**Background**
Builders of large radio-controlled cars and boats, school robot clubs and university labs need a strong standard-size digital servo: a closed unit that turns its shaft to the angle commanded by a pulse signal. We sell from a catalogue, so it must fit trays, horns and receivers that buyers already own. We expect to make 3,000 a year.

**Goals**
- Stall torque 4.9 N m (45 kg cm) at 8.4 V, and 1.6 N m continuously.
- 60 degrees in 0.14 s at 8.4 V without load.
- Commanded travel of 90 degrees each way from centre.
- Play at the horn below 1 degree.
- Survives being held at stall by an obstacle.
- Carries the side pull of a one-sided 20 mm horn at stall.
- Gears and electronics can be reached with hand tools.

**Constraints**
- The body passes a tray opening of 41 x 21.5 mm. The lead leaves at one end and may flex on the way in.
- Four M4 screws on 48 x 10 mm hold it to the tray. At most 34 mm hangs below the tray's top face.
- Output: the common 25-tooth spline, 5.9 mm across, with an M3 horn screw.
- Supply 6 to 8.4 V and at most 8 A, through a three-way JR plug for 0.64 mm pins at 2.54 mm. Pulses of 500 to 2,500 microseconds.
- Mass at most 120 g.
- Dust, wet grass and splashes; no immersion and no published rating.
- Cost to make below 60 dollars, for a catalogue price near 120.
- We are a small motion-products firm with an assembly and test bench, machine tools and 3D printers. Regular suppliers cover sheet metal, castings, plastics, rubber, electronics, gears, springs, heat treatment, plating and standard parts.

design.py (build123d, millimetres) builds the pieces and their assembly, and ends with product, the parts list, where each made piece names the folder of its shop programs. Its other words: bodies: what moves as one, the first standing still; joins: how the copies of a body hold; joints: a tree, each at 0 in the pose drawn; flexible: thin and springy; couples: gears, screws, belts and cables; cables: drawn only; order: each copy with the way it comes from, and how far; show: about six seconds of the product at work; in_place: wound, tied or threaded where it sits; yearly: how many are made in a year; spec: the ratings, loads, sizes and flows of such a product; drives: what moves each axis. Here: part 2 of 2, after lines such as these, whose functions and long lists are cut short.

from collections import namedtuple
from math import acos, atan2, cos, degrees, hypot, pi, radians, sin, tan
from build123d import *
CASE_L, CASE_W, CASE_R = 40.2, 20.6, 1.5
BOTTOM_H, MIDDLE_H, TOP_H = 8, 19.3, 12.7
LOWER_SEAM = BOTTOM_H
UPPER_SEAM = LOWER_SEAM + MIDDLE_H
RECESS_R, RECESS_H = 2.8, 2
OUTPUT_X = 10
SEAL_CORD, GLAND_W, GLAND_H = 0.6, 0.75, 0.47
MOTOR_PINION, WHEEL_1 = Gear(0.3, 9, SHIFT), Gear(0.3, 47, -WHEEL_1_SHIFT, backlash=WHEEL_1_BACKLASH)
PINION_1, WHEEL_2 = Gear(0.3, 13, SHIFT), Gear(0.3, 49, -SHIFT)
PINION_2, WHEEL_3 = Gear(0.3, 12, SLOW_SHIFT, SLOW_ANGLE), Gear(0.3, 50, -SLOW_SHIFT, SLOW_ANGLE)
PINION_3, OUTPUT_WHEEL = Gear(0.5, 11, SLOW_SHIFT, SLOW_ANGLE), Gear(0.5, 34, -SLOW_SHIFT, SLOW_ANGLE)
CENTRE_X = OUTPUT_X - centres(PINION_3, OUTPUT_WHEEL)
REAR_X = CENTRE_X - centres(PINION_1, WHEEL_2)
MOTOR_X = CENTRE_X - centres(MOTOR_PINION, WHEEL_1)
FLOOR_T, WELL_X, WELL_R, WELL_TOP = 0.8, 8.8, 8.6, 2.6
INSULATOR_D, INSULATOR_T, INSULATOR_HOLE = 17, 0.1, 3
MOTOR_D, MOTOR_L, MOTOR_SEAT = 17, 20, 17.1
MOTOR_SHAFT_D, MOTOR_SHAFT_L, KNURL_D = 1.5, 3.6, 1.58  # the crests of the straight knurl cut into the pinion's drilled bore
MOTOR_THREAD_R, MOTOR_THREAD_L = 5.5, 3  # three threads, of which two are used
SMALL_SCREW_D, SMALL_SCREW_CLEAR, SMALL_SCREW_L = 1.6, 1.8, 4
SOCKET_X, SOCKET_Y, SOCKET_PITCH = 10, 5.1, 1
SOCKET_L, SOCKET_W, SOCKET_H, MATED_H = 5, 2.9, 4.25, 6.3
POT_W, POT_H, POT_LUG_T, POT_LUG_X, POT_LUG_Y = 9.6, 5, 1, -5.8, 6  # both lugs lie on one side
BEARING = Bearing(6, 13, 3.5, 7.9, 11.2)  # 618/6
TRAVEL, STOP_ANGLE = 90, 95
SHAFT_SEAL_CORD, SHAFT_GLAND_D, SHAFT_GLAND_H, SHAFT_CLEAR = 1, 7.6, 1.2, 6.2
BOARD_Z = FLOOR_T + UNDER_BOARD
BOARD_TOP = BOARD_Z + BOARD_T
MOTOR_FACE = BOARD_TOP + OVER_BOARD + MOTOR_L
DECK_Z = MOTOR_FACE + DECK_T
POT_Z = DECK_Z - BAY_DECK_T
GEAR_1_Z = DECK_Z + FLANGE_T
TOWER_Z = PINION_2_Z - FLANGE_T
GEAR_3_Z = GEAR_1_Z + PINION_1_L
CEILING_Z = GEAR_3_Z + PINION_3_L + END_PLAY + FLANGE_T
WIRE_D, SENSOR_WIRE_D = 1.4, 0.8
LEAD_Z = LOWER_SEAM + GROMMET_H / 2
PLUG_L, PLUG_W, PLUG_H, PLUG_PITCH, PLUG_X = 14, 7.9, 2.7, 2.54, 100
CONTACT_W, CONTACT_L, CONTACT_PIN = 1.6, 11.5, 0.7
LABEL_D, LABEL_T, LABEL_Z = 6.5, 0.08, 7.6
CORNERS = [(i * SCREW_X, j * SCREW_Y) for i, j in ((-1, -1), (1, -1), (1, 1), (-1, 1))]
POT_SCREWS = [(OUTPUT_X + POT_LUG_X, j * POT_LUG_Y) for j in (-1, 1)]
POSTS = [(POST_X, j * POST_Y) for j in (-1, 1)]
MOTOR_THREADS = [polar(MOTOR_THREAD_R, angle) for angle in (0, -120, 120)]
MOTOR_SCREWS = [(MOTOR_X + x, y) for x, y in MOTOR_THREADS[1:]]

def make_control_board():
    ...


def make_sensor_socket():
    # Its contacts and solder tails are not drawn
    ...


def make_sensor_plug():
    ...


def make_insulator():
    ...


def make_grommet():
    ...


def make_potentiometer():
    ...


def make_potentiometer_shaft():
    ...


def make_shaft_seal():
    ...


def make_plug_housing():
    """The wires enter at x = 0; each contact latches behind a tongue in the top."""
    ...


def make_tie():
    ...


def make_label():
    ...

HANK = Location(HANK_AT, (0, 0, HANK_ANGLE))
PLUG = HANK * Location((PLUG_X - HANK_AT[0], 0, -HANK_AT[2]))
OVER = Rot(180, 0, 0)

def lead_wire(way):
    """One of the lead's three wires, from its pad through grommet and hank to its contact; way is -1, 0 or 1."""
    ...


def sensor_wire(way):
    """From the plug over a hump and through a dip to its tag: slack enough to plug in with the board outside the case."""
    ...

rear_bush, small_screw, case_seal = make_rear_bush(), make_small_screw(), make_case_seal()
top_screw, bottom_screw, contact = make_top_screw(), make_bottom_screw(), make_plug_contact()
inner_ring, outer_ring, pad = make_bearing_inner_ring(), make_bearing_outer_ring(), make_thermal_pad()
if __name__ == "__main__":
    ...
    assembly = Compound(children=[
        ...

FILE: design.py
        Location((OUTPUT_X, 0, CEILING_Z + BEARING.width + SHAFT_GLAND_H - SHAFT_SEAL_CORD / 2)) * make_shaft_seal(),  # Shaft seal-1
        *[Location((0, 0, z)) * case_seal for z in (LOWER_SEAM - GLAND_H / 2, UPPER_SEAM + GLAND_H / 2)],  # Case seal
        Location((OUTPUT_X, 0, POT_Z)) * make_potentiometer(),  # Potentiometer-1
        Location((OUTPUT_X, 0, POT_Z)) * make_potentiometer_shaft(),  # Potentiometer shaft-1
        Location((0, 0, BOARD_TOP)) * OVER * make_control_board(),  # Control board-1
        Location((SOCKET_X, SOCKET_Y, BOARD_TOP)) * make_sensor_socket(),  # Sensor socket-1
        Location((SOCKET_X, SOCKET_Y, BOARD_TOP + SOCKET_H)) * make_sensor_plug(),  # Sensor plug-1
        Location((MOTOR_X, 0, MOTOR_FACE - MOTOR_L - INSULATOR_T)) * make_insulator(),  # Insulator-1
        *[Location((x, 0, FLOOR_T)) * pad for x in (MOTOR_X, -MOTOR_X)],  # Thermal pad
        Location((CASE_L / 2, 0, LEAD_Z)) * make_grommet(),  # Grommet-1
        *[Location((x, y, DECK_Z)) * small_screw for x, y in MOTOR_SCREWS],  # Motor screw
        *[Location((x, y, POT_Z - POT_LUG_T)) * OVER * small_screw for x, y in POT_SCREWS],  # Potentiometer screw
        *[Location((x, y, BOARD_Z)) * OVER * small_screw for x, y in POSTS],  # Board screw
        *[Location((x, y, UPPER_SEAM + TOP_H - RECESS_H)) * top_screw for x, y in CORNERS],  # Top screw
        *[Location((x, y, RECESS_H)) * OVER * bottom_screw for x, y in CORNERS],  # Bottom screw
        PLUG * make_plug_housing(),  # Plug housing-1
        *[PLUG * Location((PLUG_L - 1 - CONTACT_L, j * PLUG_PITCH, PLUG_H / 2)) * contact for j in (-1, 0, 1)],  # Plug contact
        HANK * make_tie(),  # Tie-1
        Location((-CASE_L / 2, 0, LABEL_Z), (0, -90, 0)) * make_label(),  # Seal label-1
    ])

ABOVE, BELOW = [0, 0, 1], [0, 0, -1]
STALL_TORQUE = 4.9
CASE_METAL = {"material": "aluminium 6061-T6", "finish": "black anodised"}
GEAR_STEEL = {"material": "case-hardening steel 16MnCr5", "finish": "steel"}
PIN_STEEL = {"material": "hardened steel, 60 HRC", "finish": "ground steel"}
BEARING_STEEL = {"material": "bearing steel", "finish": "ground steel"}
BRONZE = {"material": "phosphor bronze", "finish": "bronze"}
MOTOR = f"coreless motor 17 x 20, 8.4 V 16 W, 19000 rpm, stall torque 32.6 mN m, knurled shaft 1.5, {KNURL_D} over the crests"
POTENTIOMETER = "servo potentiometer 5k linear, 220 deg, blade shaft 3"
OUTPUT_BEARING = "ball bearing 618/6, open, 6 x 13 x 3.5, static rating at least 440 N"
SERVO_PLUG = "JR servo plug for 8.4 V DC power and signal, 3 gold-plated crimp sockets at 2.54"

product = {
    "name": "Digital servo, 45 kg cm",
    "yearly": 3000,
    "pieces": {
        "Top case": {"folder": "top_case", **CASE_METAL},
        "Middle case": {"folder": "middle_case", **CASE_METAL},
        "Bottom cover": {"folder": "bottom_cover", **CASE_METAL},
        "Output gear": {"folder": "output_gear", **GEAR_STEEL, "finish": "nickel"},
        "First wheel": {"folder": "first_wheel", **GEAR_STEEL},
        "Second wheel": {"folder": "second_wheel", **GEAR_STEEL},
        "Third wheel": {"folder": "third_wheel", **GEAR_STEEL},
        "First pinion": {"folder": "first_pinion", **GEAR_STEEL},
        "Second pinion": {"folder": "second_pinion", **GEAR_STEEL},
        "Third pinion": {"folder": "third_pinion", **GEAR_STEEL},
        "Motor pinion": {"folder": "motor_pinion", "material": "alloy steel 42CrMo4", "finish": "steel"},
        "Centre bush": {"folder": "centre_bush", **BRONZE},
        "Top bush": {"folder": "top_bush", **BRONZE},
        "Rear bush": {"folder": "rear_bush", **BRONZE},
        "Output bush": {"folder": "output_bush", **BRONZE},
        "Sensor coupler": {"folder": "sensor_coupler", "material": "acetal (POM)", "finish": "white plastic", "flexible": True},
        "Control board": {"folder": "control_board", "material": "FR4", "finish": "green"},
        "Insulator": {"folder": "insulator", "material": "PET", "finish": "white plastic"},
        "Thermal pad": {"folder": "thermal_pad", "material": "silicone", "finish": "light blue rubber"},
        "Grommet": {"folder": "grommet", "material": "rubber NBR", "finish": "black rubber"},
        "Motor": {"bought": MOTOR, "material": "steel, nickel plated", "finish": "nickel", "grams": 22,
                  "threads": [{"male": False, "d": SMALL_SCREW_D, "pitch": 0.35, "from": [x, y, 0], "to": [x, y, -MOTOR_THREAD_L]} for x, y in MOTOR_THREADS]},
        "Motor rotor": {"bought": MOTOR, "material": "stainless steel", "finish": "steel", "grams": 3},
        "Potentiometer": {"bought": POTENTIOMETER, "material": "PBT", "finish": "dark green plastic", "grams": 1.2},
        "Potentiometer shaft": {"bought": POTENTIOMETER, "material": "brass", "finish": "brass", "grams": 0.4},
        "Sensor socket": {"bought": "JST SH header BM03B-SRSS-TB, 3 ways at 1.0", "material": "PA66", "finish": "ivory plastic", "grams": 0.08},
        "Sensor plug": {"bought": "JST SH housing SHR-03V-S-B with 3 crimp contacts", "material": "PBT", "finish": "white plastic", "grams": 0.05},
        "Lower bearing inner ring": {"bought": OUTPUT_BEARING, **BEARING_STEEL, "grams": 0.55},
        "Lower bearing outer ring": {"bought": OUTPUT_BEARING, **BEARING_STEEL, "grams": 1.35},
        "Centre pin": {"bought": "hardened dowel pin 2.5 h6 x 16, steel, 60 HRC", **PIN_STEEL, "grams": 0.61},
        "Shaft seal": {"bought": "ORING 6x1", "material": "rubber NBR", "finish": "black rubber"},
        "Case seal": {"bought": "O-ring 30 x 0.6, NBR 70, precision grade, cord within 0.05", "material": "rubber NBR", "finish": "black rubber", "grams": 0.04},
        # All fourteen screws are set with thread locker, which is not listed as a piece
        "Top screw": {"bought": "ISO4762 M2x16", "finish": "stainless steel"},
        "Bottom screw": {"bought": "ISO4762 M2x10", "finish": "stainless steel"},
        "Motor screw": {"bought": "ISO7045 M1.6x4"},
        "Potentiometer screw": {"bought": "ISO7045 M1.6x4"},
        "Board screw": {"bought": "ISO7045 M1.6x4"},
        "Plug housing": {"bought": SERVO_PLUG, "material": "PA66", "finish": "black plastic", "grams": 0.25},
        "Plug contact": {"bought": SERVO_PLUG, "material": "phosphor bronze", "finish": "gold", "grams": 0.08},
        "Tie": {"bought": "twist tie 3.5 wide, plastic-covered wire", "material": "PVC", "finish": "black plastic", "grams": 0.2},
        "Seal label": {"bought": "self-adhesive round seal label 6.5", "material": "PET", "finish": "light grey plastic", "grams": 0.01},
    },
    "bodies": {
        "case": ["Middle case-1"],
        "output": ["Output gear-1", "Sensor coupler-1", "Potentiometer shaft-1", "Lower bearing inner ring-1"],
        "gear 3": ["Third wheel-1", "Third pinion-1"],
        "gear 2": ["Second wheel-1", "Second pinion-1"],
        "gear 1": ["First wheel-1", "First pinion-1"],
        "rotor": ["Motor rotor-1", "Motor pinion-1"],
    },
    "joins": [
        # The stubbed teeth key each wheel to its pinion, and the tooth ends stop it
        ["First wheel-1", "First pinion-1", "press"],
        ["Second wheel-1", "Second pinion-1", "press"],
        ["Third wheel-1", "Third pinion-1", "press"],
        ["Motor pinion-1", "Motor rotor-1", "press"],
        ["Sensor coupler-1", "Output gear-1", "press"],
        ["Sensor coupler-1", "Potentiometer shaft-1", "clamp"],
        ["Centre pin-1", "Centre bush-1", "press"],
        ["Centre bush-1", "Middle case-1", "press"],
        ["Top bush-1", "Top case-1", "press"],
        ["Rear bush-1", "Top case-1", "press"],
        ["Rear bush-2", "Middle case-1", "press"],
        ["Lower bearing outer ring-1", "Middle case-1", "press"],
        ["Output bush-1", "Top case-1", "press"],
        ["Control board-1", "Motor-1", "solder"],
        ["Sensor socket-1", "Control board-1", "solder"],
        ["Sensor plug-1", "Sensor socket-1", "press"],
        ["Insulator-1", "Motor-1", "glue"],  # the film is self-adhesive
        ["Thermal pad-1", "Bottom cover-1", "glue"],  # the pads cling by their own tack until the board squeezes them
        ["Thermal pad-2", "Bottom cover-1", "glue"],
        ["Seal label-1", "Bottom cover-1", "glue"],
        ["Seal label-1", "Middle case-1", "glue"],
    ],
    "joints": [
        # The output's range is the controller's; the stop lug meets the ends of its track 5 degrees beyond it
        {"name": "output", "type": "hinge", "on": "case", "moves": "output", "at": [OUTPUT_X, 0, CEILING_Z], "axis": ABOVE, "range": [-TRAVEL, TRAVEL]},
        {"name": "gear 3", "type": "hinge", "on": "case", "moves": "gear 3", "at": [CENTRE_X, 0, GEAR_3_Z], "axis": ABOVE},
        {"name": "gear 2", "type": "hinge", "on": "case", "moves": "gear 2", "at": [REAR_X, 0, TOWER_Z], "axis": ABOVE},
        {"name": "gear 1", "type": "hinge", "on": "case", "moves": "gear 1", "at": [CENTRE_X, 0, GEAR_1_Z], "axis": ABOVE},
        {"name": "rotor", "type": "hinge", "on": "case", "moves": "rotor", "at": [MOTOR_X, 0, MOTOR_FACE], "axis": ABOVE},
    ],
    "couples": [
        {"follows": "gear 3", "drive": "output", "ratio": -OUTPUT_WHEEL.teeth / PINION_3.teeth, "between": ["Third pinion-1", "Output gear-1"]},
        {"follows": "gear 2", "drive": "gear 3", "ratio": -WHEEL_3.teeth / PINION_2.teeth, "between": ["Second pinion-1", "Third wheel-1"]},
        {"follows": "gear 1", "drive": "gear 2", "ratio": -WHEEL_2.teeth / PINION_1.teeth, "between": ["First pinion-1", "Second wheel-1"]},
        {"follows": "rotor", "drive": "gear 1", "ratio": -WHEEL_1.teeth / MOTOR_PINION.teeth, "between": ["Motor pinion-1", "First wheel-1"]},
    ],
    # 253:1 at 70 %; the motor's 32.6 mN m give 4.9 N m down to 60 %. At 6 V it gives 4.1 N m and 60 degrees in 0.19 s; at 8.4 V it gives 0.133 s,
    # and the controller's current limit is set on test to 4.9 N m.
    "drives": [{"joint": "output", "by": ["Motor-1", "Motor rotor-1"], "rated": 1.6, "peak": STALL_TORQUE, "speed": 450, "brake": False}],
    # Supply: 6 to 8.4 V from the receiver, 7.7 A at most, by the plug and the red and brown wires to J1; there is no stop input, the supply is cut.
    # Logic: 3.3 V, 15 mA, from regulator U2, for controller U1 and the potentiometer.
    # Command: pulses of 500 to 2500 us, 2 to 5 V high, by the orange wire to J1 and through transistor Q5 to U1.
    # Motor: H-bridge Q1 to Q4 with push-pull gate drivers U3 and U4, on copper for 8 A; the motor's two terminals are soldered into the board at M1.
    # Protection: U1 reads the motor's current at shunt R5 and its heat at thermistor R4, beside a terminal; it holds the current to the limit set on test, 7.7 A at most,
    # cuts it back to 2.1 A after 1.5 s of stall, and to 1.2 A once the motor is hot.
    # Position: the potentiometer, by three wires and the sensor plug to J2 and the converter of U1; a lost wiper reads zero and stops the motor.
    "cables": [
        *[{"d": WIRE_D, "finish": finish, "through": lead_wire(way)} for way, finish in ((-1, "#5e2a24 plastic"), (0, "#c0201e plastic"), (1, "#f08a30 plastic"))],
        *[{"d": SENSOR_WIRE_D, "finish": finish, "through": sensor_wire(way)} for way, finish in ((-1, "red plastic"), (0, "white plastic"), (1, "black plastic"))],
    ],
    "order": [
        {"put": ["Middle case-1"]},
        {"group": "pin", "steps": [{"put": ["Centre bush-1"]}, {"put": ["Centre pin-1"], "from": ABOVE, "travel": 3}]},
        {"put": ["@pin"], "from": ABOVE, "travel": 12},
        {"put": ["Rear bush-2"], "from": ABOVE, "travel": 12},
        {"put": ["Lower bearing inner ring-1", "Lower bearing outer ring-1"], "from": ABOVE, "travel": 20},
        {"group": "motor", "steps": [{"put": ["Motor-1", "Motor rotor-1"]}, {"put": ["Motor pinion-1"], "from": ABOVE, "travel": 5}]},
        # The motor goes in with heat-conducting paste round its can; the paste is not drawn
        {"put": ["@motor"], "from": BELOW, "travel": 28},
        {"put": ["Motor screw-1", "Motor screw-2"], "from": ABOVE, "travel": 20},
        {"put": ["Potentiometer-1", "Potentiometer shaft-1"], "from": BELOW, "travel": 30},
        {"put": ["Potentiometer screw-1", "Potentiometer screw-2"], "from": BELOW, "travel": 24},
        {"put": ["Insulator-1"], "from": BELOW, "travel": 5},
        # The lead is soldered to the board on the bench, and goes in with it and the grommet; its own plug is listed at the end
        {"group": "board", "steps": [{"put": ["Control board-1"]}, {"put": ["Sensor socket-1"], "from": ABOVE, "travel": 6},
                                     {"put": ["Sensor plug-1"], "from": ABOVE, "travel": 5}]},
        {"put": ["@board", "Grommet-1"], "from": BELOW, "travel": 12},
        {"put": ["Board screw-1", "Board screw-2"], "from": BELOW, "travel": 6},
        {"put": ["Case seal-1"], "from": BELOW, "travel": 10},
        {"group": "cover", "steps": [{"put": ["Bottom cover-1"]}, {"put": ["Thermal pad-1", "Thermal pad-2"], "from": ABOVE, "travel": 10}]},
        {"put": ["@cover"], "from": BELOW, "travel": 12},
        {"put": [f"Bottom screw-{k}" for k in range(1, 5)], "from": BELOW, "travel": 14},
        {"group": "gear 1", "steps": [{"put": ["First wheel-1"]}, {"put": ["First pinion-1"], "from": ABOVE, "travel": 4}]},
        {"put": ["@gear 1"], "from": ABOVE, "travel": 16},

        {"group": "gear 2", "steps": [{"put": ["Second wheel-1"]}, {"put": ["Second pinion-1"], "from": ABOVE, "travel": 4}]},
        {"put": ["@gear 2"], "from": ABOVE, "travel": 15},
        # The potentiometer is set to mid-travel first; the mouth of the jaws then turns its blade into line
        {"group": "output", "steps": [{"put": ["Output gear-1"]}, {"put": ["Sensor coupler-1"], "from": BELOW, "travel": 9}]},
        {"put": ["@output"], "from": ABOVE, "travel": 20},
        {"group": "gear 3", "steps": [{"put": ["Third pinion-1"]}, {"put": ["Third wheel-1"], "from": ABOVE, "travel": 4}]},
        {"put": ["@gear 3"], "from": ABOVE, "travel": 19},
        # Teeth, pin, journals and bearings get extreme-pressure grease with molybdenum disulphide here; it is not drawn
        {"put": ["Case seal-2"], "from": ABOVE, "travel": 21},
        {"group": "top", "steps": [{"put": ["Top case-1"]}, {"put": ["Top bush-1", "Rear bush-1", "Shaft seal-1"], "from": BELOW, "travel": 16},
                                   {"put": ["Output bush-1"], "from": BELOW, "travel": 15}]},
        {"put": ["@top"], "from": ABOVE, "travel": 21},
        {"put": [f"Top screw-{k}" for k in range(1, 5)], "from": ABOVE, "travel": 20},
        {"put": ["Seal label-1"], "from": [-1, 0, 0], "travel": 10},
        {"put": ["Plug housing-1", "Plug contact-1", "Plug contact-2", "Plug contact-3"], "from": [1, 0, 0], "travel": 10},
        {"put": ["Tie-1"], "in_place": "tied"},
    ],
    "show": [
        {"move": {"output": TRAVEL}, "seconds": 1.2},
        {"move": {"output": -TRAVEL}, "seconds": 2},
        {"move": {"output": 45}, "seconds": 1.2},
        {"move": {"output": -30}, "seconds": 0.9},
        {"move": {"output": 0}, "seconds": 0.7},
    ],
    "spec": {"grams": 105, "volts": 8.4, "mates": [["Output gear-1", "M3"]], "loads": [{"joint": "output", "newton_metres": STALL_TORQUE}]},
}
